**Kick-off: toy quadcopter with lit guard rings**

Our customer is a toy importer that supplies a large retail chain. It wants a beginner's indoor quadcopter, with each of the four rotors inside its own colour-lit guard ring. Plan for 100,000 a year. The chain reopens prices every January, so the aircraft, without handset and charging lead, must cost no more than USD 8.50 to make, with room to come down.

The users are children. They will fly it into walls and furniture, and lean on it when it is on the floor.

Targets:
- It fits a pack tray 140 x 140 mm and 45 mm deep, ready to fly.
- It weighs no more than 50 g.
- It hovers for 0.1 h on one charge, drawing 11 W at 3.7 V.
- Full-throttle lift is at least 1.5 times the weight, from a full charge down to half.
- It holds its height by itself.
- It takes a hand pressing down with 50 N on the top of the body while it stands on its feet.
- A parent can change a propeller without tools, and can tell which propeller goes where without reading.
- EN 71-1 and EN 62115 apply. The battery opens only with a tool, and its fastener must stay with the lid.

It must work with two things the importer already sells: the 2.4 GHz handset, and a USB charging lead for a single lithium cell. The lead has a two-pole BT2.0 connector with 2.0 mm pitch. The cell is charged outside the aircraft.

We mould and assemble small plastic toys. Our toolroom builds plain open-and-shut moulds, and anything with side slides has to be bought outside. The assembly benches use hand tools and do no soldering. Soldering stays in the board shop.

## Design

**1. What the aircraft must lift, store and stand**

At the 50 g limit, a lift ratio of 1.5 asks 18.8 g of each rotor. I aim for 47.5 g, which asks 17.8 g. Hovering takes 11 W x 0.1 h = 1.1 Wh, or 297 mAh at 3.7 V. A tenth stays in the cell as a reserve, so it must hold 297 / 0.9 = 330 mAh, and I choose 350. A 300 mAh cell would hover for only 5.4 minutes. A 50 N hand puts 12.5 N through each foot, far more than any flight load.

**2. Four rings around a narrow body**

- The rotors stand at (±34.8, ±36). Each ring is 55 mm outside and 8.8 mm high. This gives 124.6 x 127 mm.
- The body lies between the rings' bores, from z 12 to 38.4. Stacked on top of the rings at z 29.4, it would reach about 56 mm, over the 45 mm allowed.
- The propellers are 41 mm across. The tray would allow about 47 mm. For equal lift that needs 15 % more torque (47/41), so 15 % more current and about 31 % more winding heat in the same motor. The rings would also grow heavier. I stay at 41 mm.
- The blades turn wholly within the ring's height. Their tips clear its narrowest band by 1.85 mm.

**3. Brushed motors, driven directly**

- Brushless motors would last longer, but each needs a three-phase driver. A brushed motor needs one transistor, and the price decides.
- An 8.5 mm brushed can weighs about 2 g more than a 7 mm one. Four would bring the aircraft to 55.5 g, over the limit.
- Gears would allow a slower, larger propeller, at the cost of four gear pairs with their shafts and bearings.
- I choose a 7 x 16.7 mm coreless motor with a 0.8 mm shaft and 70,000 rpm free speed. Its own bushes carry the propeller.
- I estimate that the propeller needs 0.695 mN·m at 30,000 rpm, so 0.695 x (33/30)² = 0.84 at 33,000. There it lifts 18 g, and it must do so on a half-spent cell. I estimate 0.125 ohm for the cell and its path, so 3.8 V sags to 3.8 - 7.4 x 0.125 = 2.88 V. The 0.61 ohm winding can then take (2.88 - 3.7 x 33/70) / 0.61 = 1.86 A. At 0.505 mN·m per ampere that gives 0.94 before friction. A 60,000 rpm winding of 0.83 ohm would give only 0.78, too little. The 0.84 exceeds the motor's continuous 0.7 mN·m, so full throttle is for bursts. Nothing limits their length yet: the controller must, to a time found by measuring the winding's heat. Hover needs about 0.84 x 11.9/18 = 0.56.

**4. Propellers that show where they belong**

Two propellers turn clockwise and two anticlockwise. The clockwise ones have a pip under each blade, and the deck has a pip beside each clockwise ring. The blind bore is 0.75 ± 0.03 mm, so it always grips the shaft. It stops on the shaft's end with the hub 0.5 mm above the motor's bush. They push on by hand; the force to pull them off has to be tested.

**5. Two large mouldings, split at mid-ring**

- The lower frame holds the ring bottoms, spokes, motor pods and battery bay. The upper shell holds the ring tops and canopy. Clip-on guards would add four pieces and four joints that crashes could open.
- Both are PP, which bends in a crash. ABS is about 17 % denser and would add some 3 g.
- Three spokes climb from each pod to its ring. The blades clear them by about 1.2 mm near the tip.
- The canopy is a 1 mm arch, 0.7 mm under its sunk panels. The deck walls are 0.8 mm.
- Ten tapping screws from below join the halves. Two more of the same 1.4 x 4 screw hold the board.

**6. Motors fitted without solder or glue**

- Each motor comes with its plug on. The plug's flange is 4.25 x 3.2 mm, 5.3 mm across its diagonal, so the pod's floor has a 5.4 mm hole. The plug then goes up through a hatch of 3.5 x 4.6 mm under the deck.
- Three crush ribs, 6.94 mm across, grip the 7 mm can. A cap snaps over three lugs on the pod.
- A silicone foot buttons into the floor hole afterwards and cushions the can. A hard shoulder 0.3 mm below the can takes the push when a propeller is fitted.

**7. A cell that comes out, under a lid that keeps its screw**

- The cell is 7 x 25 x 32 mm, in a pocket of 25.8 x 32.8 mm. A 1.5 mm foam pad fills the 1 mm left below it and gives way if the cell swells.
- The ABS cover hooks in front and has one M1.6 screw behind, in a brass insert. A nylon washer on the screw's waist keeps it on the cover. A snap lid would open without a tool.
- The cell's leads let it leave the bay before it is unplugged.

**8. Board, lights and wiring**

- A 19 mm wide FR4 board lies on the centre line with the gyro, barometer, radio and motor transistors. Dry open-cell foam under the barometer lets it breathe but calms the propellers' gusts, which would upset height hold.
- Each ring holds a flexible strip of ten emitters between guides.
- Motor leads run up the pod and along a slot in the thick spoke, open from below. Ribs 0.85 mm apart pinch the two 0.5 mm leads.
- At full throttle on a full cell each motor takes about 2.05 A through a 2.5 A plug. The total is about 8.4 A, against 9 A for the battery plug and 350 mAh x 25C = 8.75 A for the cell. The controller holds it to 8.5 A.
- In flight the controller halves the strips' brightness, which saves 0.6 W of their 1.2 W.
- A slider under the nose works a small switch, which controls the main transistor.

**Making the pieces at 100,000 a year**

- Lower frame and upper shell: injection-moulded PP. Every opening, boss and lead path faces up or down, so no slides are needed.
- Motor caps: PP. The mould's steel reaches past the wall to form the snap loops.
- Propellers: PA6, with a cavity for each hand.
- Cover and slider: ABS. A window under the cover's hook lets the steel through, and the slider is drawn across its profile.
- Feet: compression-moulded silicone, soft enough to strip off their undercut.
- Pad and barometer foam: cut on steel-rule dies.
- Board: etched, placed and soldered in the board shop.
- Motors, cell, strips, connectors, switch, screws, washer and insert: bought.

**Putting it together**

1. Press the insert in hot from above.
2. Pass each motor's plug through its pod, push the motor in and lay its leads.
3. Snap on the caps, then button in the feet.
4. Fit the light strips, slider and barometer foam.
5. Lower the board, drive two screws, plug in motors and lights, and test.
6. Fit the shell and drive ten screws.
7. Press on the propellers, matching pips.
8. Plug in and seat the cell, place the washer, hook on the cover with its pad and drive the screw.

For service, propellers and cell come out from outside. A motor change means opening the shell to reach its plug.

**Check against the brief**

- Tray: met, 124.6 x 127 x about 38.4 mm in 140 x 140 x 45.
- Mass: 47.5 g by estimate. To be weighed.
- Hover power of 11 W: to be tested. The 7 mm cell and its bay weigh 1.5 g more than a 6 mm one would, which takes (47.5/46)^1.5 = 1.05 times the power, about 0.5 W more. The dimmed strips make up for it.
- Hover time: not shown yet. With a tenth in reserve and no sag the cell gives 0.35 Ah x 0.9 x 3.7 V = 1.17 Wh, and 1.17 / 11 = 0.106 h, or 6.4 minutes. But 3 A through 0.125 ohm loses 0.37 V, which leaves 5.7 minutes, and the rest must come out of the reserve. Time it on real cells at 11 W. If it falls short, the aircraft must get lighter or the cell larger.
- Lift: met by estimate at full charge, not shown at half. On a full cell I expect 4 x 21.2 = 85 g, 1.8 times the weight, and on a half-spent one 4 x 18.5 = 74 g, or 1.56 times. The 60,000 rpm winding would lift about 63 g there, only 1.3 times, and a larger motor would break the mass limit. The margin at half charge is thin, 4 % on estimates, and a hot winding takes less current. Confirm on a thrust stand with warm motors. Should they lift too little, weight must come off or the propeller must change.
- Height hold: provided for, to be tested in flight.
- 50 N on the body: to be tested. With equal shares and the spokes' ends held, the weakest spoke is a stepped one in the rear left ring, 3.4 mm deep at its step: 4.2 N x 8 mm / 1.9 mm³ = 18 MPa. The shares won't be equal, and the 0.7 mm crown and the feet's soft 0.6 mm flanges are in the same load path.
- Flying into walls and furniture: not shown. Crash tests must cover the rings, spokes and motor shafts.
- Propellers: matching is met, by the pips. Pulling them off by hand, with the cap holding the motor, is to be tested.
- Standards: the lid needs a tool and keeps its screw. The washer's hold on that screw, drops, heating, short circuits and blocked motors are still to be tested. The rings guard the sides only and are open above and below, so finger contact must be tested. A child's finger fits through, as it does on most small toy quadcopters with ring guards, so the pack and the manual must warn to keep fingers, hair and eyes away. Grids above and below would add about 3 g. That makes 50.5 g, over the limit, and takes (50.5/47.5)^1.5 = 1.10 times the hover power. They are needed only if the test shows that a blade can injure, the upper ones then clipped on so that propellers still change without tools, and weight would have to be saved elsewhere.
- Handset: to be tested, with the radio's carrier measured on the first boards.
- Charging lead: provided for, the cell has a BT2.0 plug. Fit and polarity are to be tested with the importer's lead.
- Cost: not costed. Quotes for parts, moulding and assembly must be added up against the USD 8.50 before release. Brushed motors, moulds without slides, and one screw size for twelve places serve it.

The finger test holds up the release of the model that follows, for the children. The model has no grids.

design.py (build123d, millimetres) builds the pieces and their assembly, and ends with product, the parts list, where each made piece names the folder of its shop programs. Its other words: bodies: what moves as one, the first standing still; joins: how the copies of a body hold; joints: a tree, each at 0 in the pose drawn; holds_by: the pair that keeps a setting, or hand, or load; flexible: thin and springy; stops: copies that meet at the end of a range; cables: drawn only; order: each copy with the way it comes from, and how far; show: about six seconds of the product at work; yearly: how many are made in a year; spec: the ratings, loads, sizes and flows of such a product; drives: what moves each axis; balances: it walks, flies, swims or balances; tolerances: datums, sizes and fits that matter, by piece. Part 1 of 2:

FILE: design.py
"""Toy quadcopter with four lit guard rings. The nose points to -y; the feet stand on z = 0."""

from functools import cache
from math import acos, atan2, cos, degrees, radians, sqrt, tan

from build123d import *


WALL = 0.8
DRAFT = 0.6  # degrees, on ribs, bosses and bores
SLOPE = tan(radians(DRAFT))

# Rotors: side, end, and the angle at which the propeller stands
ROTOR_X, ROTOR_Y = 34.8, 36
ROTORS = {"front left": (1, -1, 46), "rear right": (-1, 1, 46), "front right": (-1, -1, -46), "rear left": (1, 1, -46)}

# Guard rings and the deck between them
SEAM_Z = 25
RING_R, BORE_R = 27.5, 22.7
DECK_HALF, EDGE_R = 4.4, 4.5
BAND_R, BAND_Z, LIP_Z = 22.35, 24.5, 25.6
BORE_FLARE = 0.4
WAIST_X, NOTCH_R = 17.5, 7.6

# Canopy and keel: each outline is a pair of oval quarters (place of its peak, fullness ahead, fullness behind)
NOSE_Y, TAIL_Y = -37.5, 35.5
BODY_HALF, PLAN_OVAL = 13.5, (8, 2.15, 2.0)
CROWN_H, CROWN_OVAL = 13.7, (1, 2.0, 1.7)
KEEL_H, KEEL_OVAL, KEEL_Z = 6.6, (0, 3.2, 3.2), 19.8
ARCH = [(1, 0), (0.98, 0.7), (0.6, 1.25)]  # control points of half a cross-section of unit size
CANOPY_WALL, PANEL_DEPTH, CANOPY_BLEND = 1, 0.3, 1
SPINE_PANEL = [(0, -34.4), (2, -33), (3.7, -28.5), (4.9, -20), (5.3, -4), (4.8, 15.5), (0, 17.5)]
SIDE_PANEL, SIDE_SILL_Z = [(6.3, -22), (7.2, -12), (7.8, -3), (8.1, 7.5), (11.2, 16)], 32.2
LAMP_PANEL = [(6.8, -28.5), (4.5, -30.6), (3.6, -33.6), (5.1, -33)]
VENT_PANEL = [(5.2, 26.7), (6.1, 28.7), (8.9, 23.7), (7.7, 22.6)]
TAIL_PANEL = [(-3.8, 20.5), (3.8, 20.5), (2.6, 30), (-2.6, 30)]

# Battery bay and its cover
BAY_HALF, BAY_FRONT, BAY_CORNER_R = 14.6, -20.5, 3
BAY_REAR, BAY_REAR_R = 28, 6
BELLY_Z, COVER_T, BAY_TOP_Z = 12, 1, 21
BAY_Z, TRAY_Z = BELLY_Z + COVER_T, BAY_TOP_Z + WALL
LEDGE_W, LEDGE_OUT, HOOK_W = 8, 1.3, 6
CELL_W, CELL_L, CELL_T, CELL_Y = 25, 32, 7, 0.8  # a 702530 cell with its protection board folded over its end
POCKET_W, POCKET_L = 25.8, 32.8  # between flat cheeks and bulkheads there is room for a cell of 25.5 x 32.5
CHEEK_L, BULKHEAD_Z, BULKHEAD_END = 16, 16.3, -8
PAD_W, PAD_L, PAD_T = 16, 20, 1.5
PLAY = 0.15
HOOK_Y = BAY_FRONT + WALL + LEDGE_OUT + 0.25
POCKET_REAR = CELL_Y + POCKET_L / 2

# Pods and spokes, about the rotor's axis, with the thick spoke along +x
POD_R, POD_Z, POD_TOP = 4.8, 3.4, 19
THIN_SPOKES, LUGS = (120, 240), (60, 180, 300)
SPOKE_T, SPOKE_ROOT, SPOKE_END = 1, (14.6, 18.8), (21, 26.4)  # lower and upper edge at pod and ring
SPOKE_STEP_Z, SPOKE_STEP_R, SPOKE_BLEND = 24, 21.7, 0.4
DUCT_W, DUCT_SLOT = 2.8, 1.2
PINCH_AT, PINCH_GAP = (8, 17), 0.85  # ribs in the slot that grip the motor's two leads
RIB_R, RIB_Z, LEAD_WINDOW_Z = 5.6, 4.6, 8
WALL_WINDOW_Z = 23.8
HATCH_AT, HATCH_L, HATCH_W = (25.75, 1.9), 3.5, 4.6  # the opening under the deck through which a motor's plug passes
PIP_AT, PIP_D, PIP_H = (17, 11), 1.6, 0.3  # a pip under the deck tells which rings take the propellers with pips
LUG_R, LUG_Z, LUG_ARC = 5.38, 17.35, 42

# Motor cap, from its rim
CAP_H, CAP_HOLE = 4.4, 3
WINDOW_W, WINDOW_Z, WINDOW_R, WINDOW_CORNER = 2.4, 1.1, 3.2, 0.6
LOOP_IN, LOOP_OUT, LOOP_ARC, LOOP_GAP_ARC = 5.05, 5.82, 66, 47
LOOP_TOP, LOOP_BOTTOM, LOOP_BAR_Z, LOOP_CORNER = 1.4, -2.65, -1.85, 0.7
LOOP_ROOT = 0.7  # below this the loops' legs stand clear of the wall and spring

# 716 coreless motor, foot and propeller
MOTOR_D, MOTOR_L, SHAFT_D, SHAFT_OUT = 7, 16.7, 0.8, 4.5
CRUSH, CRUSH_W = 0.03, 0.2
MOTOR_TOP = POD_TOP + CAP_H - WALL
MOTOR_Z = MOTOR_TOP - MOTOR_L
SHOULDER_Z = MOTOR_Z - 0.3  # the pod's hard shoulder, on which the can lands when a propeller is pressed on
FOOT_D = 4.6
FOOT_FLANGE, FOOT_NECK, FOOT_HEAD, FOOT_HOLE, FOOT_SQUEEZE = 6.2, 5.4, 6, 2.6, 0.4  # the hole for the neck lets the motor's plug through
FLANGE_Z, POD_FLOOR_Z = POD_Z + 0.6, POD_Z + 1.4
HUB_D, STEM_D, HUB_Z, HUB_H = 3, 2.3, 23.3, 5.3
HUB_BORE = 0.75  # the trade's size for a 0.8 shaft, so that spare propellers fit
HUB_BAND = 0.03  # either way: the bore alone holds the propeller, so its core pin is fitted and the bore is gauged
HUB_DEPTH, HUB_DIMPLE = MOTOR_TOP + SHAFT_OUT - HUB_Z, 0.6  # the bore is blind and stops on the shaft's end, 0.5 above the motor's bush
BLADE_T, BLADE_EDGE = 0.7, 0.3
BLADE_CAMBER = 0.065  # of the chord; the underside is hollow
# Blade stations: radius, width in plan, angle, height over the hub's foot
BLADE = [(0.6, 2, 40, 2.9), (2.5, 3.8, 35, 2.9), (5.5, 5.2, 28, 3), (9, 6, 23, 3.1), (12.5, 6, 19, 3.2), (15.5, 5.4, 16.5, 3.3),
         (18, 4.3, 15, 3.45), (19.5, 3, 14, 3.6), (20.2, 1.9, 14, 3.65), (20.5, 0.9, 14, 3.7)]

# Tapping screws and their bosses
SCREW_D, SCREW_L, HEAD_D, HEAD_H = 1.4, 4, 2.7, 1.16
PILOT_D, CLEAR_D, SINK_D, BOSS_D, SEAT_T = 1.1, 1.6, 2.85, 2.8, 1
PILOT_DEPTH, RING_PILOT_DEPTH = 3.8, 4.4
RING_SCREW_R, RING_SEAT_Z = 24.65, 22.65
BODY_SCREWS, BODY_SEAT_Z, BODY_PILOT_DEPTHS = [(0, -31), (0, 30.2)], 24.8, (5.45, 4)

# The cover's captive M1.6 screw, its retaining washer and its brass insert
COVER_SCREW, COVER_SCREW_D, COVER_SCREW_L, COVER_THREAD_L = (0, 25.5), 1.6, 8, 2.6
COVER_HEAD_D, COVER_HEAD_H, COVER_WAIST = 3.2, 1.3, 1.1
KEEPER_D, KEEPER_BORE, KEEPER_T = 2.8, 1.2, 0.5  # the thread is driven through the washer once, which then keeps the screw on the cover
INSERT_D, INSERT_L = 2.6, 3
COVER_SEAT_Z = BELLY_Z + COVER_HEAD_H
CUP_D, CUP_TOP = 4.9, COVER_SEAT_Z + SEAT_T

# Light strips
STRIP_R, STRIP_T, STRIP_H, STRIP_GAP, STRIP_PLAY, LEDS = 26, 0.2, 2.7, 20, 0.1, 10
STRIP_Z = RING_SEAT_Z + SEAT_T
INNER_GUIDES, OUTER_GUIDES = (32, 72, 180, 288, 328), (25, 84, 148, 212, 276, 335)

# Flight board and what sits on it
BOARD_Z, BOARD_T = 25.6, 0.8
BOARD_HALF, BOARD_FRONT, BOARD_REAR, BOARD_NECK, BOARD_SHOULDER = 9.5, -26.3, 23.5, 5.2, -20
BOARD_SCREWS, BOARD_RESTS = [(6.6, -16.4), (-6.6, 19)], [(-8.6, -16.4), (6, 21)]
BOARD_TOP = BOARD_Z + BOARD_T
MOTOR_SOCKET_Y, LIGHT_SOCKET_Y = 10.2, 4
PICO_PITCH, PICO_DEPTH, PICO_H, PICO_OUT = 1.25, 5.5, 3.5, 0.8  # Molex PicoBlade 53048 and 51021
PICO_FLANGE_H = 3.2
PLUG_GRIP = 0.04
BT_PITCH, BT_W, BT_H, BT_L, BT_PLUG_L = 2, 3.6, 6.4, 6.5, 8  # BT2.0: two poles at 2 mm
BT_Y, BT_Z = 20.9, BOARD_Z - BT_L  # the socket hangs from the board through the bay's roof, mouth down
SWITCH_L, SWITCH_W, SWITCH_H, KNOB_W, SWITCH_TRAVEL = 6.7, 2.6, 1.4, 1.3, 1.5  # C&K PCM12
SWITCH_Y, SLIDER_Y, SLIDER_T, SLIDER_Z, SLIDER_PLAY = -25.5, -27, 2.4, 21.3, 0.1
THUMB_L, THUMB_OUT, FORK_PLAY = 3.6, 2, 0.2
KEEL_FLOOR_Z = KEEL_Z + 0.9
BAROMETER, FOAM_W, FOAM_T, FOAM_R = (0, 5), 5, 3, 0.8  # under the board
FOAM_Z = BOARD_Z - FOAM_T
AERIAL = (5.4, -21)


def ring_place(side, end):
    """A rotor's axis, with +x turned toward the middle of the aircraft."""
    return Location((side * ROTOR_X, end * ROTOR_Y, 0), (0, 0, degrees(atan2(-end, -side))))


RINGS = [ring_place(side, end) for side, end, _ in ROTORS.values()]
RING_SCREWS = [(ring * Rot(0, 0, angle) * Pos(RING_SCREW_R, 0)).position for ring in RINGS for angle in THIN_SPOKES]


def turned(profile, start=0, arc=360):
    """A profile of (radius, z) revolved about Z; a third number rounds that corner."""
    with BuildPart() as part:
        with BuildSketch(Plane.XZ.rotated((0, 0, start))) as sketch:
            Polygon(*[p[:2] for p in profile], align=None)
            for r, z, radius in (p for p in profile if len(p) == 3):
                fillet(sketch.vertices().sort_by_distance((r, z, 0))[0], radius)
        revolve(axis=Axis.Z, revolution_arc=arc)
    return part.part


def pin(d, root, tip):
    """A boss or a cored hole along Z, d across at its tip, drafted from its root."""
    return turned([(0, root), (d / 2 + abs(tip - root) * SLOPE, root), (d / 2, tip), (0, tip)])


def rib(x, y, length, width, root, tip, corner=0):
    """A rib or a cored window along Z, length x width at its tip, drafted from its root."""
    with BuildPart() as part:
        for z in (root, tip):
            more = abs(tip - z) * SLOPE
            with BuildSketch(Plane((x, y, z))):
                if corner:
                    RectangleRounded(length + 2 * more, width + 2 * more, corner + more)
                else:
                    Rectangle(length + 2 * more, width + 2 * more)
        loft(ruled=True)
    return part.part


@cache
def deck(way, inset=0):
    """The four discs and the web between them, with a round edge: above the seam (way 1) or below it (-1)."""
    waist_r = ROTOR_Y - RING_R
    notch = Vector(0, ROTOR_Y - sqrt((RING_R + NOTCH_R) ** 2 - ROTOR_X**2))
    rotor = Vector(ROTOR_X, ROTOR_Y)
    touch = notch + (rotor - notch).normalized() * (NOTCH_R + inset)
    with BuildPart() as part:
        with BuildSketch(Plane.XY.offset(SEAM_Z - way)):
            with BuildLine():
                ThreePointArc(touch, rotor + (0, RING_R - inset), rotor - (0, RING_R - inset))
                Line(rotor - (0, RING_R - inset), (WAIST_X + waist_r, waist_r + inset))
                mirror(about=Plane.XZ)
                ThreePointArc((WAIST_X + waist_r, waist_r + inset), (WAIST_X - inset, 0), (WAIST_X + waist_r, -waist_r - inset))
                mirror(about=Plane.YZ)
                for end in (1, -1):
                    ThreePointArc((touch.X, end * touch.Y), (0, end * (notch.Y - NOTCH_R - inset)), (-touch.X, end * touch.Y))
            make_face()
        extrude(amount=1 + DECK_HALF - inset, dir=(0, 0, way))
        fillet(part.faces().sort_by(Axis.Z)[-1 if way > 0 else 0].edges(), EDGE_R - inset)
        split(bisect_by=Plane.XY.offset(SEAM_Z), keep=Keep.TOP if way > 0 else Keep.BOTTOM)
    return part.part


@cache
def fuselage(way, inset=0):
    """Canopy (way 1) or keel (-1): arches lofted from nose to tail."""
    nose, tail = NOSE_Y + inset, TAIL_Y - inset

    def oval(y, size, peak, ahead, behind):
        run, power = ((peak - y) / (peak - nose), ahead) if y < peak else ((y - peak) / (tail - peak), behind)
        return (size - inset) * (1 - run**power) ** (1 / power)

    arches = []
    for k in range(25):
        y = (nose + tail) / 2 - (tail - nose) / 2 * cos(radians(6 + 7 * k))
        half = oval(y, BODY_HALF, *PLAN_OVAL)
        high = oval(y, CROWN_H, *CROWN_OVAL) if way > 0 else -oval(y, KEEL_H, *KEEL_OVAL)
        poles = [(u * half, y, SEAM_Z + v * high) for u, v in ARCH + [(-u, v) for u, v in reversed(ARCH)]]
        arches.append(Face(Wire([Edge.make_bezier(*poles), Edge.make_line(poles[-1], poles[0])])))
    with BuildPart() as part:
        loft(arches)
        if way < 0:
            split(bisect_by=Plane.XY.offset(KEEL_Z + (KEEL_FLOOR_Z - KEEL_Z) * inset / CANOPY_WALL))
    return part.part


def bay_outline(inset):
    with BuildSketch() as outline:
        with Locations((0, (BAY_FRONT + BAY_REAR) / 2)):
            Rectangle(2 * (BAY_HALF - inset), BAY_REAR - BAY_FRONT - 2 * inset)
        fillet(outline.vertices().group_by(Axis.Y)[0], BAY_CORNER_R - inset)
        fillet(outline.vertices().group_by(Axis.Y)[-1], BAY_REAR_R - inset)
    return outline.sketch


def bay(inset, root, tip):
    """The battery bay's outline, drafted from root to tip."""
    with BuildPart() as part:
        loft([Pos(0, 0, z) * bay_outline(inset - abs(tip - z) * SLOPE) for z in (root, tip)], ruled=True)
    return part.part


@cache
def room(way, share=1):
    """The hollow of the upper shell (way 1) or of the frame (-1); with a share under 1 it ends within the wall."""
    with BuildPart() as part:
        add(deck(way, WALL * share))
        add(fuselage(way, CANOPY_WALL * share))
        if way < 0:
            add(bay(WALL * (1 + share) / 2, SEAM_Z, BAY_TOP_Z))
            add(bay(WALL * (1 - share), BAY_Z, BAY_TOP_Z + WALL * share), mode=Mode.SUBTRACT)
    return part.part


def panels():
    """The canopy's sunk panels: spine, sides, lamps, vents and tail."""
    with BuildPart() as part:
        with BuildSketch(Plane.XY.offset(SEAM_Z + 1)):
            with BuildLine():
                left = [(-x, y) for x, y in SPINE_PANEL]
                Spline(*left[-2:0:-1], *SPINE_PANEL[:-1])
                ThreePointArc(SPINE_PANEL[-2], SPINE_PANEL[-1], left[-2])
            make_face()
            Polygon(*TAIL_PANEL, align=None)
            with BuildSketch(mode=Mode.PRIVATE) as small:
                Polygon(*LAMP_PANEL, align=None)
                Polygon(*VENT_PANEL[::-1], align=None)
            add(small.sketch)
            mirror(small.sketch, about=Plane.YZ)
        extrude(amount=CROWN_H, dir=(0, 0, 1))
        with BuildSketch(Plane.XY.offset(SIDE_SILL_Z)):
            with BuildLine():
                Spline(*SIDE_PANEL[:-1])
                Polyline(*SIDE_PANEL[-2:], (BODY_HALF, SIDE_PANEL[-1][1]), (BODY_HALF, SIDE_PANEL[0][1]), SIDE_PANEL[0])
            make_face()
            mirror(about=Plane.YZ)
        extrude(amount=CROWN_H / 2, dir=(0, 0, 1))
        add(fuselage(1, PANEL_DEPTH), mode=Mode.SUBTRACT)
    return part.part


def boss(root, tip):
    """A screw boss that hangs from the shell, with a lead-in at its tip."""
    r = BOSS_D / 2
    return turned([(0, root), (r + (root - tip) * SLOPE, root), (r, tip + 0.25), (r - 0.25, tip), (0, tip)])


def ring_boss():
    """A screw boss that hangs from the roof of a guard ring, pared back and ramped where it passes the light strip."""
    back, over = STRIP_R - STRIP_PLAY, STRIP_Z + STRIP_H + PLAY
    with BuildPart() as part:
        with Locations((RING_SCREW_R, 0)):
            add(boss(SEAM_Z + DECK_HALF, STRIP_Z))
        with Locations((0, 0, SEAM_Z + DECK_HALF - EDGE_R)):
            Torus(RING_R - EDGE_R, EDGE_R - WALL / 2, mode=Mode.INTERSECT)
        add(turned([(back - 0.4, STRIP_Z - 0.1), (RING_R, STRIP_Z - 0.1), (RING_R, over), (back + 0.03, over), (back, STRIP_Z + 0.8)], -10, 20), mode=Mode.SUBTRACT)
    return part.part


def pilot(mouth, way, depth=PILOT_DEPTH):
    """A screw's pilot hole with its lead-in, from z = mouth upward (way 1) or downward."""
    r = PILOT_D / 2
    return turned([(0, mouth), (r + 0.2, mouth), (r + SLOPE * depth, mouth + way * 0.2), (r, mouth + way * depth), (0, mouth + way * depth)])


@cache
def make_upper_shell():
    top, boss_z = SEAM_Z + DECK_HALF, BODY_SEAT_Z + SEAT_T
    with BuildPart() as posts:
        with Locations(*BODY_SCREWS):
            add(boss(SEAM_Z + CROWN_H, boss_z))
        add(fuselage(1, CANOPY_WALL * 0.7), mode=Mode.INTERSECT)
    with BuildPart() as part:
        add(fuselage(1))
        add(deck(1))
        fillet([edge for edge in part.edges(Select.NEW) if (edge @ 0.5).Z > SEAM_Z + 0.1], CANOPY_BLEND)
        split(bisect_by=Plane.XY.offset(SEAM_Z))
        add(panels(), mode=Mode.SUBTRACT)
        add(room(1), mode=Mode.SUBTRACT)
        with Locations(*RINGS):
            # The upper half of each ring's inner wall
            add(turned([(0, LIP_Z), (BORE_R + WALL - 0.02, LIP_Z), (BORE_R + WALL + 0.08, top - WALL - 0.2, 0.4), (BORE_R + WALL + 0.6, top - WALL + 0.1), (0, top - WALL + 0.1)]))
            add(turned([(0, SEAM_Z), (BORE_R - 0.02, SEAM_Z), (BORE_R + 0.1, top - BORE_FLARE - 0.1, 0.6), (BORE_R + BORE_FLARE + 0.4, top + 0.3), (0, top + 0.3)]), mode=Mode.SUBTRACT)
        with Locations(*[ring * Rot(0, 0, angle) for ring in RINGS for angle in THIN_SPOKES]):
            add(ring_boss())
        add(posts.part)
        with Locations(*RING_SCREWS):
            add(pilot(STRIP_Z, 1, RING_PILOT_DEPTH), mode=Mode.SUBTRACT)
        for place, depth in zip(BODY_SCREWS, BODY_PILOT_DEPTHS):
            with Locations(place):
                add(pilot(boss_z, 1, depth), mode=Mode.SUBTRACT)
    return part.part


def spoke_z(r, edge):
    """Height of a spoke's lower (0) or upper (1) edge at radius r."""
    return SPOKE_ROOT[edge] + (SPOKE_END[edge] - SPOKE_ROOT[edge]) * (r - POD_R) / (BORE_R - POD_R)


def spoke_shoulder(r):
    """Height of a spoke's widest line at radius r."""
    return spoke_z(r, 1) - DUCT_W / 2 - 0.05


def spoke(width, round_back=0, drop=0, below=0, start=POD_R - 0.6, end=BORE_R - 0.1):
    """A spoke along +x, widest under its back; drop lowers the back, and below makes it the core of a slot that opens downward."""
    with BuildPart() as part:
        for r in (start, end):
            low, high = spoke_z(r, 0) - below, spoke_z(r, 1) - drop
            shoulder = spoke_shoulder(r)
            foot = width / 2 + (shoulder - low) * SLOPE * (1 if below else -1)
            with BuildSketch(Plane.YZ.offset(r)):
                with BuildLine():
                    Polyline((-width / 2, shoulder), (-foot, low), (foot, low), (width / 2, shoulder))
                    if round_back:
                        ThreePointArc((width / 2, shoulder), (0, high), (-width / 2, shoulder))
                    else:
                        Polyline((width / 2, shoulder), (width / 2 - 0.03, high), (-width / 2 + 0.03, high), (-width / 2, shoulder))
                make_face()
        loft(ruled=True)
    return part.part


def spoke_step():
    """What is taken off the back of a stepped spoke."""
    with BuildPart() as part:
        with Locations((SPOKE_STEP_R, 0, SPOKE_STEP_Z)):
            Box(8, 2 * SPOKE_T, 4, align=(Align.MAX, Align.CENTER, Align.MIN))
    return part.part


@cache
def lead_way():
    """The leads' way, open from below all along: a slit at the motor's foot, a groove up the pod, the hollow of the thick spoke and a slit in the ring's wall."""
    start, end = FOOT_NECK / 2 - 0.4, RIB_R + 1
    wall_in, wall_out = BORE_R - 1.9, HATCH_AT[0] - HATCH_L / 2 + 0.4
    with BuildPart() as part:
        add(spoke(DUCT_SLOT, round_back=1, drop=0.9, below=1.5, start=POD_R + 0.1, end=BORE_R - 1.2))
        add(rib((start + end) / 2, 0, end - start, DUCT_SLOT + 0.05, POD_Z - 1, LEAD_WINDOW_Z))
        add(rib(POD_R + 0.7, 0, 2.2, DUCT_SLOT - 0.1, POD_Z - 1, SPOKE_ROOT[0] + 2.6))
        add(rib((wall_in + wall_out) / 2, 0, wall_out - wall_in, DUCT_SLOT - 0.1, SPOKE_END[0] - 2, WALL_WINDOW_Z))
    return part.part


def hatch(side, end):
    """The opening for a motor's plug at the end of the leads' way, set off toward the waist to clear the bay"""
    return rib(HATCH_AT[0], side * end * HATCH_AT[1], HATCH_L, HATCH_W, SEAM_Z - DECK_HALF - 0.5, TRAY_Z + 0.3, 0.15)


def motor_seat():
    """The pod's drafted bore, with three straight crush ribs that grip the motor, the shoulder under it, and the hole for the foot"""
    r, grip, floor = MOTOR_D / 2 + 0.05, MOTOR_D / 2 - CRUSH, SHOULDER_Z
    mouth = r + (POD_TOP - floor) * SLOPE
    flange, neck, head = FOOT_FLANGE / 2 + 0.05, FOOT_NECK / 2, FOOT_HEAD / 2 + 0.05
    with BuildPart() as crush_rib:
        for z, crest, width in ((floor, grip, CRUSH_W + 0.3), (POD_TOP - 1.6, grip, CRUSH_W), (POD_TOP - 0.4, mouth + 0.05, CRUSH_W)):
            with BuildSketch(Plane.XY.offset(z)):
                Polygon((crest, width / 2), (crest, -width / 2), (crest + 0.4, -width / 2 - 0.2), (crest + 0.4, width / 2 + 0.2), align=None)
        loft(ruled=True)
    with BuildPart() as part:
        add(turned([(0, POD_Z), (flange + 0.05, POD_Z), (flange, FLANGE_Z), (neck + 0.15, FLANGE_Z), (neck, FLANGE_Z + 0.2), (neck, POD_FLOOR_Z),
                    (head, POD_FLOOR_Z), (head + 0.02, floor), (r, floor), (mouth, POD_TOP - 0.3), (mouth + 0.3, POD_TOP), (0, POD_TOP)]))
        with Locations(*[Rot(0, 0, angle) for angle in LUGS]):
            add(crush_rib.part, mode=Mode.SUBTRACT)
    return part.part


@cache
def motor_mount(stepped):
    """A pod on its three spokes."""
    with BuildPart() as lead_ribs:
        add(rib(RIB_R - 0.9, 0, 1.8, DUCT_W - 0.3, SPOKE_ROOT[0] + 0.6, RIB_Z))
        fillet(lead_ribs.faces().sort_by(Axis.Z)[0].edges().filter_by(Axis.X), 0.5)
    with BuildPart() as part:
        add(turned([(0, POD_Z), (POD_R - (POD_TOP - POD_Z) * SLOPE, POD_Z, 0.5), (POD_R, POD_TOP), (0, POD_TOP)]))
        with Locations(*[Rot(0, 0, angle) for angle in THIN_SPOKES]):
            add(spoke(SPOKE_T))
        fillet(part.edges(Select.NEW).filter_by(lambda edge: edge.length > 2 * SPOKE_T), SPOKE_BLEND)
        for angle in LUGS:
            add(turned([(POD_R - 0.3, LUG_Z), (LUG_R, LUG_Z), (LUG_R, LUG_Z + 0.35), (POD_R - 0.3, POD_TOP - 0.05)], angle - LUG_ARC / 2, LUG_ARC))
        with Locations(*[Rot(0, 0, angle) for angle in THIN_SPOKES]):
            add(rib(BORE_R - 0.05, 0, 0.5, SPOKE_T - 0.2, BAND_Z + 0.1, SPOKE_END[0] + 0.05))
            if stepped:
                add(spoke_step(), mode=Mode.SUBTRACT)
        add(spoke(DUCT_W, round_back=1))
        add(rib(BORE_R - 0.05, 0, 0.5, DUCT_W - 0.2, BAND_Z + 0.1, SPOKE_END[0] + 0.05))
        add(lead_ribs.part)
        add(motor_seat(), mode=Mode.SUBTRACT)
    return part.part


def ledge(width, top):
    """A rib across the channel of a guard ring."""
    with BuildPart() as part:
        with BuildSketch(Plane.XZ):
            with Locations((RING_R - EDGE_R, SEAM_Z - DECK_HALF + EDGE_R)):
                Circle(EDGE_R - WALL / 2)
            with Locations((BORE_R + WALL / 2, top)):
                Rectangle(EDGE_R, EDGE_R, align=(Align.MIN, Align.MAX), mode=Mode.INTERSECT)
        extrude(amount=width / 2, both=True)
    return part.part


def inner_guide(off=0):
    """A rib behind the light strip, with a lead-in at its top, that keeps the strip from bowing inward; off sets it beside a screw"""
    root, tip = BORE_R + WALL / 2 - 0.1, sqrt((STRIP_R - STRIP_PLAY) ** 2 - (abs(off) + 0.35) ** 2)
    with BuildPart() as part:
        add(rib((root + tip) / 2, off, tip - root, 0.7, STRIP_Z - 0.2, LIP_Z - 0.1))
        chamfer(part.faces().sort_by(Axis.Z)[-1].edges().sort_by(Axis.X)[-1], 0.5)
    return part.part


def bulkhead(end, x0, x1):
    """A flat wall across the bay, before (end -1) or behind the cell, with a lead-in"""
    with BuildPart() as part:
        add(rib((x0 + x1) / 2, CELL_Y + end * (POCKET_L + WALL) / 2, x1 - x0, WALL, BAY_TOP_Z + 0.2, BULKHEAD_Z))
        chamfer(part.faces().sort_by(Axis.Z)[0].edges().sort_by(Axis.Y)[0 if end > 0 else -1], 0.4)
    return part.part


def cheek(side):
    """A flat pad on the bay's side wall, with a lead-in"""
    thick = BAY_HALF - WALL / 2 - POCKET_W / 2
    with BuildPart() as part:
        add(rib(side * (POCKET_W + thick) / 2, CELL_Y, thick, CHEEK_L, BAY_TOP_Z + 0.2, BULKHEAD_Z - 0.5))
        chamfer(part.faces().sort_by(Axis.Z)[0].edges().sort_by(Axis.X)[0 if side > 0 else -1], 0.7)
    return part.part


def socket_window():
    """The window in the bay's roof for the battery socket, with a lead-in"""
    with BuildPart() as part:
        for z, gap in ((BAY_TOP_Z - 0.1, 0.2), (TRAY_Z - 0.3, 0.22), (TRAY_Z + 0.1, 0.6)):
            with BuildSketch(Plane((0, BT_Y, z))):
                Rectangle(BT_H + 2 * gap, BT_W + 2 * gap)
        loft(ruled=True)
    return part.part


def insert_seat():
    """The insert is set from above on a shoulder, against which the screw draws it; below lie the hole in which the thread runs free and the washer's recess"""
    r, clear, floor, recess = INSERT_D / 2, COVER_SCREW_D / 2 + 0.15, TRAY_Z - INSERT_L, CUP_TOP + KEEPER_T + 0.1
    return turned([(0, CUP_TOP), (KEEPER_D / 2 + 0.12, CUP_TOP), (KEEPER_D / 2 + 0.08, recess), (clear + 0.25, recess), (clear + 0.03, recess + 0.3), (clear, floor),
                   (r, floor), (r, TRAY_Z - 0.2), (r + 0.2, TRAY_Z), (0, TRAY_Z)])


def slider_guide():
    """The slider's seat in the keel, between two walls that keep it upright"""
    length, gap = THUMB_L + 3 * SWITCH_TRAVEL + 1, SLIDER_T + 2 * SLIDER_PLAY
    with BuildPart() as part:
        add(rib(0, SLIDER_Y, length, gap + WALL, KEEL_Z, SLIDER_Z))
        for end in (1, -1):
            add(rib(0, SLIDER_Y + end * (gap + WALL + 0.06) / 2, SWITCH_L, WALL, KEEL_Z, BOARD_Z - SWITCH_H - 0.3))
        add(fuselage(-1, CANOPY_WALL / 2), mode=Mode.INTERSECT)
    return part.part


def foam_pocket():
    """A collar on the bay's roof, under the barometer, with a cross of ribs for the foam to stand on"""
    top = FOAM_Z + FOAM_T / 2
    with BuildPart() as part:
        add(rib(*BAROMETER, FOAM_W + 2 * WALL, FOAM_W + 2 * WALL, TRAY_Z - 0.2, top, FOAM_R + WALL))
        add(rib(*BAROMETER, FOAM_W + 0.1, FOAM_W + 0.1, top + 0.1, TRAY_Z - 0.3, FOAM_R), mode=Mode.SUBTRACT)
        chamfer(part.faces().sort_by(Axis.Z)[-1].inner_wires()[0].edges(), 0.3)
        for size in ((FOAM_W + WALL, WALL), (WALL, FOAM_W + WALL)):
            add(rib(*BAROMETER, *size, TRAY_Z - 0.2, FOAM_Z))
    return part.part


def screw_sink(seat):
    """Counterbore and clearance hole for a screw that is driven from below."""
    r = SINK_D / 2
    return turned([(0, KEEL_Z - 1), (r + SLOPE * (seat - KEEL_Z + 1), KEEL_Z - 1), (r, seat), (CLEAR_D / 2, seat), (CLEAR_D / 2, seat + SEAT_T), (0, seat + SEAT_T)])


def ledge_window():
    """The window in the bay's roof over the cover's ledge."""
    return rib(0, BAY_FRONT + WALL + LEDGE_OUT / 2 + 0.1, LEDGE_W + 0.4, LEDGE_OUT + 0.2, TRAY_Z + 0.5, BAY_Z + 0.9)


@cache
def make_lower_frame():
    bottom, wall_r, boss_z = SEAM_Z - DECK_HALF, BORE_R + WALL, BODY_SEAT_Z + SEAT_T
    with BuildPart() as ledges:  # a ring's screw seats, and the ledges and inner guides of its light strip
        with Locations(*[Rot(0, 0, angle) for angle in THIN_SPOKES]):
            add([ledge(SINK_D + 2 * WALL + 0.25, STRIP_Z), inner_guide(BOSS_D / 2 + 0.55), inner_guide(-BOSS_D / 2 - 0.55)])
        with Locations(*[Rot(0, 0, angle) for angle in INNER_GUIDES]):
            add([ledge(WALL, STRIP_Z), inner_guide()])
    with BuildPart() as guides:  # end stops and outer guides for the light strips
        with Locations(*[place * Rot(0, 0, way * (STRIP_GAP - 1.2)) for place in RINGS for way in (1, -1)]):
            add(rib(STRIP_R, 0, 2, WALL, bottom, STRIP_Z + 0.6))
        with Locations(*[place * Rot(0, 0, angle) for place in RINGS for angle in OUTER_GUIDES]):
            add(rib(STRIP_R + STRIP_T + STRIP_PLAY + WALL / 2, 0, WALL, 1.6, bottom, SEAM_Z - 0.2))
        add(deck(-1, WALL / 2), mode=Mode.INTERSECT)
    with BuildPart() as towers:  # screw seats at nose and tail
        with Locations(*BODY_SCREWS):
            add(pin(SINK_D + 2 * WALL, KEEL_Z, SEAM_Z - 0.5))
        add(fuselage(-1, CANOPY_WALL / 2), mode=Mode.INTERSECT)
        with Locations(*BODY_SCREWS):
            add(pin(SINK_D + 2 * WALL - 0.04, SEAM_Z - 0.5, boss_z + 0.5))
    with BuildPart() as fittings:  # the cover's ledge, the cell's pocket, the insert's boss, the board's posts and rests, and the foam's pocket
        wall_x = BAY_HALF - WALL / 2
        add(rib(0, BAY_FRONT + WALL / 2 + (LEDGE_OUT + WALL / 2) / 2, LEDGE_W, LEDGE_OUT + WALL / 2, BAY_Z, BAY_Z + 0.9))
        add(bulkhead(-1, -wall_x, wall_x))
        add(bulkhead(1, BULKHEAD_END, wall_x))  # open at one end for the cell's leads
        add([cheek(1), cheek(-1)])
        with Locations(COVER_SCREW):
            add(turned([(0, CUP_TOP), (CUP_D / 2 - 0.2, CUP_TOP), (CUP_D / 2 - 0.1, BAY_TOP_Z + 0.2), (0, BAY_TOP_Z + 0.2)]))
        with Locations(*BOARD_SCREWS):
            add(pin(BOSS_D + 0.2, TRAY_Z - 0.2, BOARD_Z))
            add(pilot(BOARD_Z, -1), mode=Mode.SUBTRACT)
        with Locations(*BOARD_RESTS):
            add(pin(1.2, TRAY_Z - 0.2, BOARD_Z))
        add(foam_pocket())
    with BuildPart() as part:
        add([deck(-1), fuselage(-1), bay(0, SEAM_Z - 0.5, BAY_Z)])
        add(room(-1), mode=Mode.SUBTRACT)
        add([guides.part, towers.part, slider_guide()])
        with Locations(*[(side * PIP_AT[0], end * PIP_AT[1]) for side, end, _ in ROTORS.values() if side * end < 0]):
            add(pin(PIP_D, bottom + 0.1, bottom - PIP_H))
        # The bay, the notch for the cover's screw, and the slot whose ends stop the slider
        add([bay(WALL + 0.1, BAY_Z, BAY_TOP_Z), rib(COVER_SCREW[0], BAY_REAR, CUP_D + 0.5, 3, BAY_Z - 0.1, CUP_TOP + 0.2),
             rib(0, SLIDER_Y, THUMB_L + SWITCH_TRAVEL, SLIDER_T + 2 * SLIDER_PLAY, SLIDER_Z + 0.1, KEEL_Z - 0.1)], mode=Mode.SUBTRACT)
        add(fittings.part)
        add([ledge_window(), socket_window(), Pos(COVER_SCREW) * insert_seat()], mode=Mode.SUBTRACT)
        with Locations(*RINGS):
            # The lower half of each ring's inner wall
            add(turned([(0, bottom + WALL - 0.1), (wall_r + 0.6, bottom + WALL - 0.1), (wall_r + 0.12, bottom + WALL + 0.2, 0.4), (wall_r - 0.02, LIP_Z), (0, LIP_Z)]))
            add(ledges.part)
            add(turned([(0, bottom - 0.3), (BORE_R + BORE_FLARE + 0.3, bottom - 0.3), (BORE_R + 0.12, bottom + BORE_FLARE, 0.5), (BORE_R, BAND_Z - 0.1),
                        (BAND_R, BAND_Z), (BAND_R, LIP_Z), (0, LIP_Z)]), mode=Mode.SUBTRACT)
        add([place * motor_mount(name == "rear left") for name, place in zip(ROTORS, RINGS)])
        add([ring_place(side, end) * way for side, end, _ in ROTORS.values() for way in (lead_way(), hatch(side, end))], mode=Mode.SUBTRACT)
        with Locations(*RINGS):
            add([rib(r, side * (PINCH_GAP + 0.5) / 2, 0.7, 0.5, spoke_z(r, 1) - 0.7, spoke_z(r, 0) + 0.5) for r in PINCH_AT for side in (1, -1)])
        for places, seat in ((RING_SCREWS, RING_SEAT_Z), (BODY_SCREWS, BODY_SEAT_Z)):
            with Locations(*places):
                add(screw_sink(seat), mode=Mode.SUBTRACT)
                add(pin(BOSS_D + 0.2, seat + SEAT_T + 2.5, seat + SEAT_T), mode=Mode.SUBTRACT)  # the socket that centres the shell's boss
    return part.part


def cap_bore():
    r = MOTOR_D / 2 + 0.07
    return turned([(0, 0), (r + 0.3, 0), (r + 0.04, 0.3), (r, CAP_H - WALL), (CAP_HOLE / 2, CAP_H - WALL), (CAP_HOLE / 2, CAP_H), (0, CAP_H)])


@cache
def make_motor_cap():
    with BuildPart() as loop:
        add(turned([(POD_R - 0.3, LOOP_ROOT), (LOOP_IN, LOOP_ROOT), (LOOP_IN, LOOP_BOTTOM), (LOOP_OUT, LOOP_BOTTOM),
                    (LOOP_OUT - 0.05, LOOP_TOP, 0.6), (POD_R - 0.3, LOOP_TOP)], -LOOP_ARC / 2, LOOP_ARC))
        fillet(loop.faces().sort_by(Axis.Z)[0].edges().filter_by(GeomType.LINE), LOOP_CORNER)
        add(turned([(0, LOOP_BOTTOM - 0.1), (LOOP_IN + 0.35, LOOP_BOTTOM - 0.1), (LOOP_IN - 0.1, LOOP_BOTTOM + 0.35), (0, LOOP_BOTTOM + 0.35)], 180), mode=Mode.SUBTRACT)  # lead-in
        add(turned([(POD_R - 1, LOOP_BAR_Z), (LOOP_OUT + 1, LOOP_BAR_Z), (LOOP_OUT + 1, CAP_H), (POD_R - 1, CAP_H)], -LOOP_GAP_ARC / 2, LOOP_GAP_ARC), mode=Mode.SUBTRACT)
    with BuildPart() as window:
        add(rib(WINDOW_R + 1.5, 0, 3, WINDOW_W, CAP_H + 0.5, WINDOW_Z))
        fillet(window.edges() - window.faces().sort_by(Axis.Z)[-1].edges() - window.faces().sort_by(Axis.X)[-1].edges(), WINDOW_CORNER)
    with BuildPart() as part:
        add(turned([(0, 0), (POD_R, 0), (POD_R, LOOP_ROOT), (POD_R - CAP_H * SLOPE, CAP_H, 0.4), (0, CAP_H)]))
        with Locations(*[Rot(0, 0, angle) for angle in LUGS]):
            add(loop.part)
        add(cap_bore(), mode=Mode.SUBTRACT)
        with PolarLocations(0, 3):
            add(window.part, mode=Mode.SUBTRACT)
    return part.part


@cache
def make_foot():
    top = MOTOR_Z + FOOT_SQUEEZE
    with BuildPart() as part:
        # The flange, the neck, and the hollow head that buttons through the pod's floor and cushions the motor
        add(turned([(0, 0), (FOOT_D / 2 - 0.1, 0, 0.6), (FOOT_D / 2, POD_Z), (FOOT_FLANGE / 2, POD_Z), (FOOT_FLANGE / 2, FLANGE_Z), (FOOT_NECK / 2, FLANGE_Z),
                    (FOOT_NECK / 2, POD_FLOOR_Z), (FOOT_HEAD / 2, POD_FLOOR_Z), (FOOT_HEAD / 2, POD_FLOOR_Z + 0.3), (FOOT_D / 2, top), (0, top)]))
        add(turned([(0, POD_Z / 2), (FOOT_HOLE / 2, POD_Z / 2, 0.5), (FOOT_HOLE / 2 + 0.3, top), (0, top)]), mode=Mode.SUBTRACT)
    return part.part


def camber(width, angle):
    """How far a blade's mean line rises over its chord, measured along the shaft."""
    return BLADE_CAMBER * width / cos(radians(angle)) ** 2


def propeller(hand):
    """Two twisted, cambered blades with round leading edges on a domed hub; hand 1 lifts when it turns anticlockwise."""
    with BuildPart() as blade:
        for r, width, angle, z in BLADE:
            lead, nose, rise = hand * width / 2, hand * (width - BLADE_EDGE) / 2, width / 2 * tan(radians(angle))
            rim, belly = (t / cos(radians(angle)) for t in (BLADE_EDGE, min(BLADE_T - BLADE_EDGE, width / 7)))
            with BuildSketch(Plane.YZ.offset(r)):
                with BuildLine():
                    Line((-lead, z - rise - rim / 2), (-lead, z - rise + rim / 2))
                    ThreePointArc((nose, z + rise - rim / 2), (lead, z + rise), (nose, z + rise + rim / 2))
                    for face in (1, -1):
                        h, bulge = z + face * rim / 2, (camber(width, angle) + face * belly / 2) * 4 / 3
                        Bezier((-lead, h - rise), (-lead / 2, h - rise / 2 + bulge), (lead / 2, h + rise / 2 + bulge), (nose, h + rise))
                make_face()
        loft()
        if hand < 0:  # the pip under each clockwise blade
            r, width, angle, z = BLADE[2]
            with Locations((r, 0)):
                add(pin(PIP_D / 2, z + camber(width, angle), z - PIP_H))
    with BuildPart() as part:
        add(turned([(0, 0), (STEM_D / 2, 0), (STEM_D / 2 + 0.1, 1.6, 4), (HUB_D / 2, BLADE[0][3] + 0.3, 4), (HUB_D / 2 - 0.03, HUB_H, 1.05), (0, HUB_H)]))
        with PolarLocations(0, 2):
            add(blade.part)
        add(turned([(0, 0), (HUB_BORE / 2 + 0.2, 0), (HUB_BORE / 2, 0.3), (HUB_BORE / 2, HUB_DEPTH), (0, HUB_DEPTH)]), mode=Mode.SUBTRACT)
        add(pin(HUB_BORE, HUB_H, HUB_H - HUB_DIMPLE), mode=Mode.SUBTRACT)
    return part.part


def make_propeller_cw():
    return propeller(-1)


def make_propeller_ccw():
    return propeller(1)


def make_battery_cover():
    """Its hook slides forward over the frame's ledge; a captive screw holds the other end"""
    toe_z = BAY_Z + 1.1
    with BuildPart() as part:
        with BuildSketch(Plane.XY.offset(BELLY_Z)):
            add(bay_outline(0))
        extrude(amount=COVER_T)
        chamfer(part.faces().sort_by(Axis.Z)[0].edges(), 0.3)
        add(hook_window(), mode=Mode.SUBTRACT)
        add(rib(0, HOOK_Y + 0.45, HOOK_W - 0.4, 0.9, BELLY_Z, toe_z + 0.9))
        with BuildSketch(Plane.YZ):
            Polygon((HOOK_Y + 0.5, toe_z), (HOOK_Y - 0.95, toe_z), (HOOK_Y - 1.25, toe_z + 0.3), (HOOK_Y - 1.25, toe_z + 0.9), (HOOK_Y + 0.5, toe_z + 0.9), align=None)
        extrude(amount=HOOK_W / 2 - 0.3, both=True)
        for side in (1, -1):  # guides between the bay's walls, which also stiffen the cover
            add(rib(side * (BAY_HALF - WALL - PLAY - 0.45), CELL_Y, 0.9, POCKET_L - 1, BAY_Z - 0.1, BAY_Z + 1))
        with Locations(COVER_SCREW):
            add(pin(CUP_D, BAY_Z - 0.1, CUP_TOP))
            add(cover_sink(), mode=Mode.SUBTRACT)
        with Locations((*COVER_SCREW, CUP_TOP)):
            Hole(COVER_SCREW_D / 2 + 0.1)
    return part.part


def cover_sink():
    """The room for the head of the cover's screw."""
    return pin(COVER_HEAD_D + 0.15, BELLY_Z - 0.1, COVER_SEAT_Z)


def hook_window():
    """The opening under the cover's hook."""
    return rib(0, HOOK_Y - 0.675, HOOK_W, 1.4, BELLY_Z - 0.1, BAY_Z + 1.5)


def make_cell_pad():
    """Self-adhesive foam on the cover: it holds the cell against the bay's roof and lets it swell"""
    with BuildPart() as part:
        with BuildSketch():
            RectangleRounded(PAD_W, PAD_L, FOAM_R)
        extrude(amount=PAD_T)
    return part.part


def make_power_slider():
    """A ribbed thumb piece in the keel's slot, with a fork round the switch's knob"""
    # The fork's horns stand before the board and catch the knob anywhere in its travel; its shoulders run under the board and keep the thumb's push off the switch.
    # The slot stops the slider while the knob is FORK_PLAY short of its end; the switch's detent does the rest.
    thumb, plate, fork = THUMB_L / 2, THUMB_L / 2 + SWITCH_TRAVEL + 0.3, KNOB_W / 2 + FORK_PLAY
    tip_z, horn_z, mouth = KEEL_Z - THUMB_OUT, BOARD_TOP + 0.4, fork + SWITCH_TRAVEL
    with BuildPart() as part:
        with BuildSketch(Plane.XZ):
            Polygon((0, tip_z), (thumb, tip_z), (thumb, SLIDER_Z), (plate, SLIDER_Z), (plate, SLIDER_Z + 0.9), (thumb, SLIDER_Z + 0.9), (thumb, BOARD_Z - 2.4),
                    (mouth + 0.6, BOARD_Z - 0.6), (mouth + 0.6, horn_z), (mouth, horn_z), (fork, BOARD_Z - 0.3), (fork, BOARD_Z - SWITCH_H), (0, BOARD_Z - SWITCH_H), align=None)
            with Locations((THUMB_L / 5, tip_z)):
                Circle(0.4, mode=Mode.SUBTRACT)
            mirror(about=Plane.YZ)
        extrude(amount=SLIDER_T / 2, both=True)
        with BuildSketch(Plane.YZ):  # room for the board's nose, with a lead-in
            nose, shoulder = BOARD_FRONT - PLAY - SLIDER_Y, BOARD_Z - SLIDER_PLAY
            Polygon((nose, shoulder), (SLIDER_T, shoulder), (SLIDER_T, horn_z), (nose - 0.3, horn_z), (nose, horn_z - 0.5), align=None)
        extrude(amount=plate, both=True, mode=Mode.SUBTRACT)
    return part.part


BOARD_OUTLINE = [(BOARD_NECK, BOARD_FRONT), (BOARD_HALF, BOARD_SHOULDER), (BOARD_HALF, BOARD_REAR), (-BOARD_HALF, BOARD_REAR), (-BOARD_HALF, BOARD_SHOULDER), (-BOARD_NECK, BOARD_FRONT)]


def make_flight_board():
    """The bare board"""
    with BuildPart() as part:
        with BuildSketch():
            Polygon(*BOARD_OUTLINE, align=None)
            with Locations(*BOARD_SCREWS):
                Circle(CLEAR_D / 2, mode=Mode.SUBTRACT)
        extrude(amount=BOARD_T)
    return part.part


def make_barometer_foam():
    """Dry open-cell foam, with no adhesive: it stands in the frame's pocket, and the barometer sinks into it and breathes through it"""
    with BuildPart() as part:
        with BuildSketch():
            RectangleRounded(FOAM_W, FOAM_W, FOAM_R)
        extrude(amount=FOAM_T)
    return part.part


# Bought parts


def make_motor():
    """Can with end cap, magnet and bushes."""
    r, bush = MOTOR_D / 2, SHAFT_D / 2 + 0.02
    with BuildPart() as part:
        add(turned([(0, 0), (r, 0, 0.2), (r, MOTOR_L, 0.3), (1, MOTOR_L), (1, MOTOR_L + 0.2), (bush, MOTOR_L + 0.2), (bush, 4), (2.5, 4),
                    (2.5, MOTOR_L - 1), (r - 0.35, MOTOR_L - 1), (r - 0.35, 2.2), (bush, 2.2), (bush, 1), (0, 1)]))
    return part.part


def make_rotor():
    """Shaft with its cup-shaped winding."""
    r = SHAFT_D / 2
    with BuildPart() as part:
        add(turned([(0, 1.05), (r, 1.05), (r, 2.6), (3, 2.6), (3, MOTOR_L - 2), (2.65, MOTOR_L - 2), (2.65, 3.6), (r, 3.6),
                    (r, MOTOR_L + SHAFT_OUT - 0.1), (r - 0.1, MOTOR_L + SHAFT_OUT), (0, MOTOR_L + SHAFT_OUT)]))
    return part.part


def make_screw(length=SCREW_L):
    with BuildPart() as part:
        add(turned([(0, -length), (0.15, -length), (SCREW_D / 2, 1.12 - length), (SCREW_D / 2, 0), (HEAD_D / 2, 0), (HEAD_D / 2, HEAD_H, 0.5), (0, HEAD_H)]))
        with BuildSketch(Plane.XY.offset(HEAD_H)):
            Rectangle(1.5, 0.35)
            Rectangle(0.35, 1.5)
        extrude(amount=-0.7, mode=Mode.SUBTRACT)
    return part.part


def make_cover_screw():
    """Threaded at its tip only; the waist slides in the retaining washer."""
    r, waist, tip = COVER_SCREW_D / 2, COVER_WAIST / 2, -COVER_SCREW_L
    with BuildPart() as part:
        add(turned([(0, tip), (r - 0.2, tip), (r, tip + 0.2), (r, tip + COVER_THREAD_L), (waist, tip + COVER_THREAD_L), (waist, -0.9), (r, -0.7), (r, 0),
                    (COVER_HEAD_D / 2, 0), (COVER_HEAD_D / 2, COVER_HEAD_H, 0.6), (0, COVER_HEAD_H)]))
        with BuildSketch(Plane.XY.offset(COVER_HEAD_H)):
            Rectangle(1.7, 0.4)
            Rectangle(0.4, 1.7)
        extrude(amount=-0.8, mode=Mode.SUBTRACT)
    return part.part


def make_retaining_washer():
    with BuildPart() as part:
        Cylinder(KEEPER_D / 2, KEEPER_T, align=(Align.CENTER, Align.CENTER, Align.MIN))
        Hole(KEEPER_BORE / 2)
    return part.part


def make_cover_insert():
    with BuildPart() as part:
        Cylinder(INSERT_D / 2, INSERT_L, align=(Align.CENTER, Align.CENTER, Align.MAX))
        Hole(COVER_SCREW_D / 2)
    return part.part

def make_light_strip():
    """Curled as it stands in the ring, emitters outward."""
    arc = 360 - 2 * STRIP_GAP
    with BuildPart() as part:
        add(turned([(STRIP_R, 0), (STRIP_R + STRIP_T, 0), (STRIP_R + STRIP_T, STRIP_H), (STRIP_R, STRIP_H)], STRIP_GAP, arc))
        with Locations((0, 0, STRIP_H / 2)), PolarLocations(STRIP_R + STRIP_T + 0.1, LEDS, STRIP_GAP + arc / LEDS / 2, arc):
            Box(0.4, 1, 1)
    return part.part


def make_cell():
    with BuildPart() as part:
        Box(CELL_W, CELL_L, CELL_T, align=(Align.CENTER, Align.CENTER, Align.MIN))
        fillet(part.edges().filter_by(Axis.Y), 0.8)
    return part.part


def pico_socket(poles):
    """Side-entry socket; its mouth is at the origin and faces +x."""
    width = (poles - 1) * PICO_PITCH + 3
    with BuildPart() as part:
        Box(PICO_DEPTH, width, PICO_H, align=(Align.MAX, Align.CENTER, Align.MIN))
        add(pico_plug(poles, PLUG_GRIP), mode=Mode.SUBTRACT)
    return part.part


def pico_plug(poles, tight=0):
    width = (poles - 1) * PICO_PITCH + 1.8
    with BuildPart() as part:
        with BuildSketch(Plane.YZ.offset(PICO_OUT)):
            with Locations((0, PICO_H / 2)):
                Rectangle(width - tight, 2.3 - tight)
                with Locations((width / 2 - 0.6, 1.2)):
                    Rectangle(0.6, 0.5)  # key
        extrude(amount=-4)
        with Locations((PICO_OUT, 0, PICO_H / 2)):
            Box(PICO_OUT - 0.1, width + 1.2, PICO_FLANGE_H, align=(Align.MAX, Align.CENTER, Align.CENTER))  # flange
    return part.part


def make_motor_socket():
    return pico_socket(2)


def make_motor_plug():
    return pico_plug(2)


def make_light_socket():
    return pico_socket(3)


def make_light_plug():
    return pico_plug(3)


def bt_plug(tight=0):
    with BuildPart() as part:
        with BuildSketch() as outline:
            Rectangle(BT_H - 1.2 - tight, BT_W - 1.2 - tight)
            chamfer(outline.vertices().group_by(Axis.X)[0], 0.6)  # key
        extrude(amount=BT_PLUG_L / 2, both=True)
    return part.part


def make_battery_plug():
    return bt_plug()


def make_battery_socket():
    """Its mouth is at the origin and faces down."""
    with BuildPart() as part:
        Box(BT_H, BT_W, BT_L, align=(Align.CENTER, Align.CENTER, Align.MIN))
        add(bt_plug(PLUG_GRIP), mode=Mode.SUBTRACT)
    return part.part


def switch_slide(travel=0, play=0):
    """The switch's knob and the carriage behind it, or the room in which they run."""
    with BuildPart() as part:
        with Locations((0, -0.5, -SWITCH_H / 2)):
            Box(KNOB_W + travel, 2, 0.8 + play)
        with Locations((0, 1.1, -SWITCH_H / 2)):
            Box(3.4 + travel, 1.4 + play, 0.8 + play)
    return part.part


def make_switch_knob():
    return switch_slide()


def make_switch():
    """Hangs under the board; its front face is at the origin."""
    with BuildPart() as part:
        Box(SWITCH_L, SWITCH_W, SWITCH_H, align=(Align.CENTER, Align.MIN, Align.MAX))
        add(switch_slide(SWITCH_TRAVEL, 0.06), mode=Mode.SUBTRACT)
    return part.part


def socket_place(side, end, y):
    return Location((side * BOARD_HALF, end * y, BOARD_TOP), (0, 0, 90 - 90 * side))


def screw_up(x, y, z):
    return Location((x, y, z), (180, 0, 0))


if __name__ == "__main__":
    motor, rotor, screw = make_motor(), make_rotor(), make_screw()
    clockwise, anticlockwise = make_propeller_cw(), make_propeller_ccw()
    hubs = [Location((side * ROTOR_X, end * ROTOR_Y, HUB_Z), (0, 0, angle)) for side, end, angle in ROTORS.values()]
    motor_sockets = [socket_place(side, end, MOTOR_SOCKET_Y) for side, end, _ in ROTORS.values()]
    light_sockets = [socket_place(side, end, LIGHT_SOCKET_Y) for side, end, _ in ROTORS.values()]
    assembly = Compound(children=[
        Location() * make_lower_frame(),  # Lower frame-1
        Location() * make_upper_shell(),  # Upper shell-1
        *[ring * make_foot() for ring in RINGS],  # Foot
        *[ring * Pos(0, 0, MOTOR_Z) * motor for ring in RINGS[:2]],  # Motor CW
        *[ring * Pos(0, 0, MOTOR_Z) * motor for ring in RINGS[2:]],  # Motor CCW
        *[ring * Pos(0, 0, MOTOR_Z) * rotor for ring in RINGS[:2]],  # Rotor CW
        *[ring * Pos(0, 0, MOTOR_Z) * rotor for ring in RINGS[2:]],  # Rotor CCW
        *[ring * Pos(0, 0, POD_TOP) * make_motor_cap() for ring in RINGS],  # Motor cap
        *[hub * clockwise for hub in hubs[:2]],  # Propeller CW
        *[hub * anticlockwise for hub in hubs[2:]],  # Propeller CCW
        *[ring * Pos(0, 0, STRIP_Z) * make_light_strip() for ring in RINGS],  # Light strip
        Location((0, 0, BOARD_Z)) * make_flight_board(),  # Flight board-1
        Location((*BAROMETER, FOAM_Z)) * make_barometer_foam(),  # Barometer foam-1
        *[place * make_motor_socket() for place in motor_sockets],  # Motor socket
        *[place * make_motor_plug() for place in motor_sockets],  # Motor plug
        *[place * make_light_socket() for place in light_sockets],  # Light socket
        *[place * make_light_plug() for place in light_sockets],  # Light plug
        Location((0, BT_Y, BT_Z)) * make_battery_socket(),  # Battery socket-1
        Location((0, BT_Y, BT_Z)) * make_battery_plug(),  # Battery plug-1
        Location((0, SWITCH_Y, BOARD_Z)) * make_switch(),  # Switch-1
        Location((-SWITCH_TRAVEL / 2, SWITCH_Y, BOARD_Z)) * make_switch_knob(),  # Switch knob-1
        Location((-SWITCH_TRAVEL / 2, SLIDER_Y, 0)) * make_power_slider(),  # Power slider-1
        Location((0, CELL_Y, BAY_TOP_Z - CELL_T)) * make_cell(),  # Cell-1
        Location((0, CELL_Y, BAY_Z)) * make_cell_pad(),  # Cell pad-1
        Location() * make_battery_cover(),  # Battery cover-1
        *[screw_up(p.X, p.Y, RING_SEAT_Z) * screw for p in RING_SCREWS],  # Shell screw
        *[screw_up(x, y, BODY_SEAT_Z) * screw for x, y in BODY_SCREWS],  # Shell screw
        *[Location((x, y, BOARD_TOP)) * screw for x, y in BOARD_SCREWS],  # Board screw
        screw_up(*COVER_SCREW, COVER_SEAT_Z) * make_cover_screw(),  # Cover screw-1
        Location((*COVER_SCREW, TRAY_Z)) * make_cover_insert(),  # Cover insert-1
        Location((*COVER_SCREW, CUP_TOP)) * make_retaining_washer(),  # Retaining washer-1
    ])


def lead(d, colour, radius, corners):
    """A wire along straight runs, with a bend of that radius at each corner."""
    points = [Vector(p) for p in corners]
    ways = [(b - a).normalized() for a, b in zip(points, points[1:])]
    through = [(points[0], ways[0])]
    for corner, before, after in zip(points[1:], ways, ways[1:]):
        run = radius * tan(acos(before.dot(after)) / 2)
        through += [(corner - before * run, before), (corner + after * run, after)]
    through.append((points[-1], ways[-1]))
    return {"d": d, "finish": f"{colour} plastic", "through": [["airframe", list(p), list(way)] for p, way in through]}


def motor_lead(side, end, pole, colour):
    """From the motor's end cap up the pod, along the thick spoke and through the deck to its plug; pole is 1 or -1."""
    across, plug_y, plug_z = pole * 0.25, MOTOR_SOCKET_Y + pole * PICO_PITCH / 2, BOARD_TOP + PICO_H / 2
    in_spoke = [(MOTOR_D / 2 - 0.1, MOTOR_Z + 0.4), (RIB_R - 0.3, MOTOR_Z + 0.4), (RIB_R - 0.3, SPOKE_ROOT[0] + 1.6), (BORE_R - 2, 22.6), (BORE_R + 5.3, 22.6)]
    way = [tuple((ring_place(1, 1) * Pos(r, across, z)).position) for r, z in in_spoke]
    way += [(14 + pole * 0.4, plug_y, plug_z - 0.2), (BOARD_HALF + PICO_OUT, plug_y, plug_z)]
    return lead(0.5, colour, 1.8, [(side * x, end * y, z) for x, y, z in way])


def light_lead(side, end, pole, colour):
    """From the end of a strip round the waist to its plug; pole is -1, 0 or 1."""
    z, plug_y, plug_z = STRIP_Z + STRIP_H / 2 + 0.2 + pole * 0.6, LIGHT_SOCKET_Y - pole * PICO_PITCH, BOARD_TOP + PICO_H / 2
    strip_end = ring_place(1, 1) * Rot(0, 0, STRIP_GAP)
    way = [tuple((strip_end * Pos(STRIP_R + STRIP_T / 2, -run, z)).position) for run in (0, 4.5)]
    way += [(13.4 - pole * 0.3, plug_y, plug_z - 0.3), (BOARD_HALF + PICO_OUT, plug_y, plug_z)]
    return lead(0.45, colour, 1.8, [(side * x, end * y, z) for x, y, z in way])


def cell_lead(pole, colour):
    """From the cell round the bulkhead's end and in a loop to its plug: on these 40 mm the cell comes right out of the bay before the plug is drawn."""
    z, lane, turn = BT_Z - BT_PLUG_L / 2 + 1.5 + pole * 0.55, POCKET_REAR + WALL + 0.9, BAY_HALF - 2.4
    way = [(BULKHEAD_END - 3.6, CELL_Y + CELL_L / 2 - 0.1), (BULKHEAD_END - 2.2, lane), (turn, lane), (turn, lane + 6.1), (turn - 4.4, lane + 6.1), (BT_H / 2 + 1, BT_Y), (BT_H / 2 - 0.7, BT_Y)]
    return lead(1, colour, 3, [(x, y, z) for x, y in way])


def copies(name, count=4):
    return [f"{name}-{k + 1}" for k in range(count)]


def by_rotor(name):
    """The copies of a handed piece, in the order of ROTORS."""
    return copies(f"{name} CW", 2) + copies(f"{name} CCW", 2)


def moulded(folder, material, finish="white plastic"):
    return {"folder": folder, "material": material, "finish": finish}


def bought(name, material, finish, grams):
    return {"bought": name, "material": material, "finish": finish, "grams": grams}


MOTOR_RPM = 70000  # the winding's free speed at 3.7 V
MOTOR = f"coreless DC motor 716, 7 x 16.7, shaft 0.8, 0.61 ohm, 3.7 V 6 W {MOTOR_RPM} rpm, "
SWITCH = "slide switch C&K PCM12, SPDT 6 V 0.3 A"
SCREW = {"bought": f"TAPPING {SCREW_D}x{SCREW_L}"}
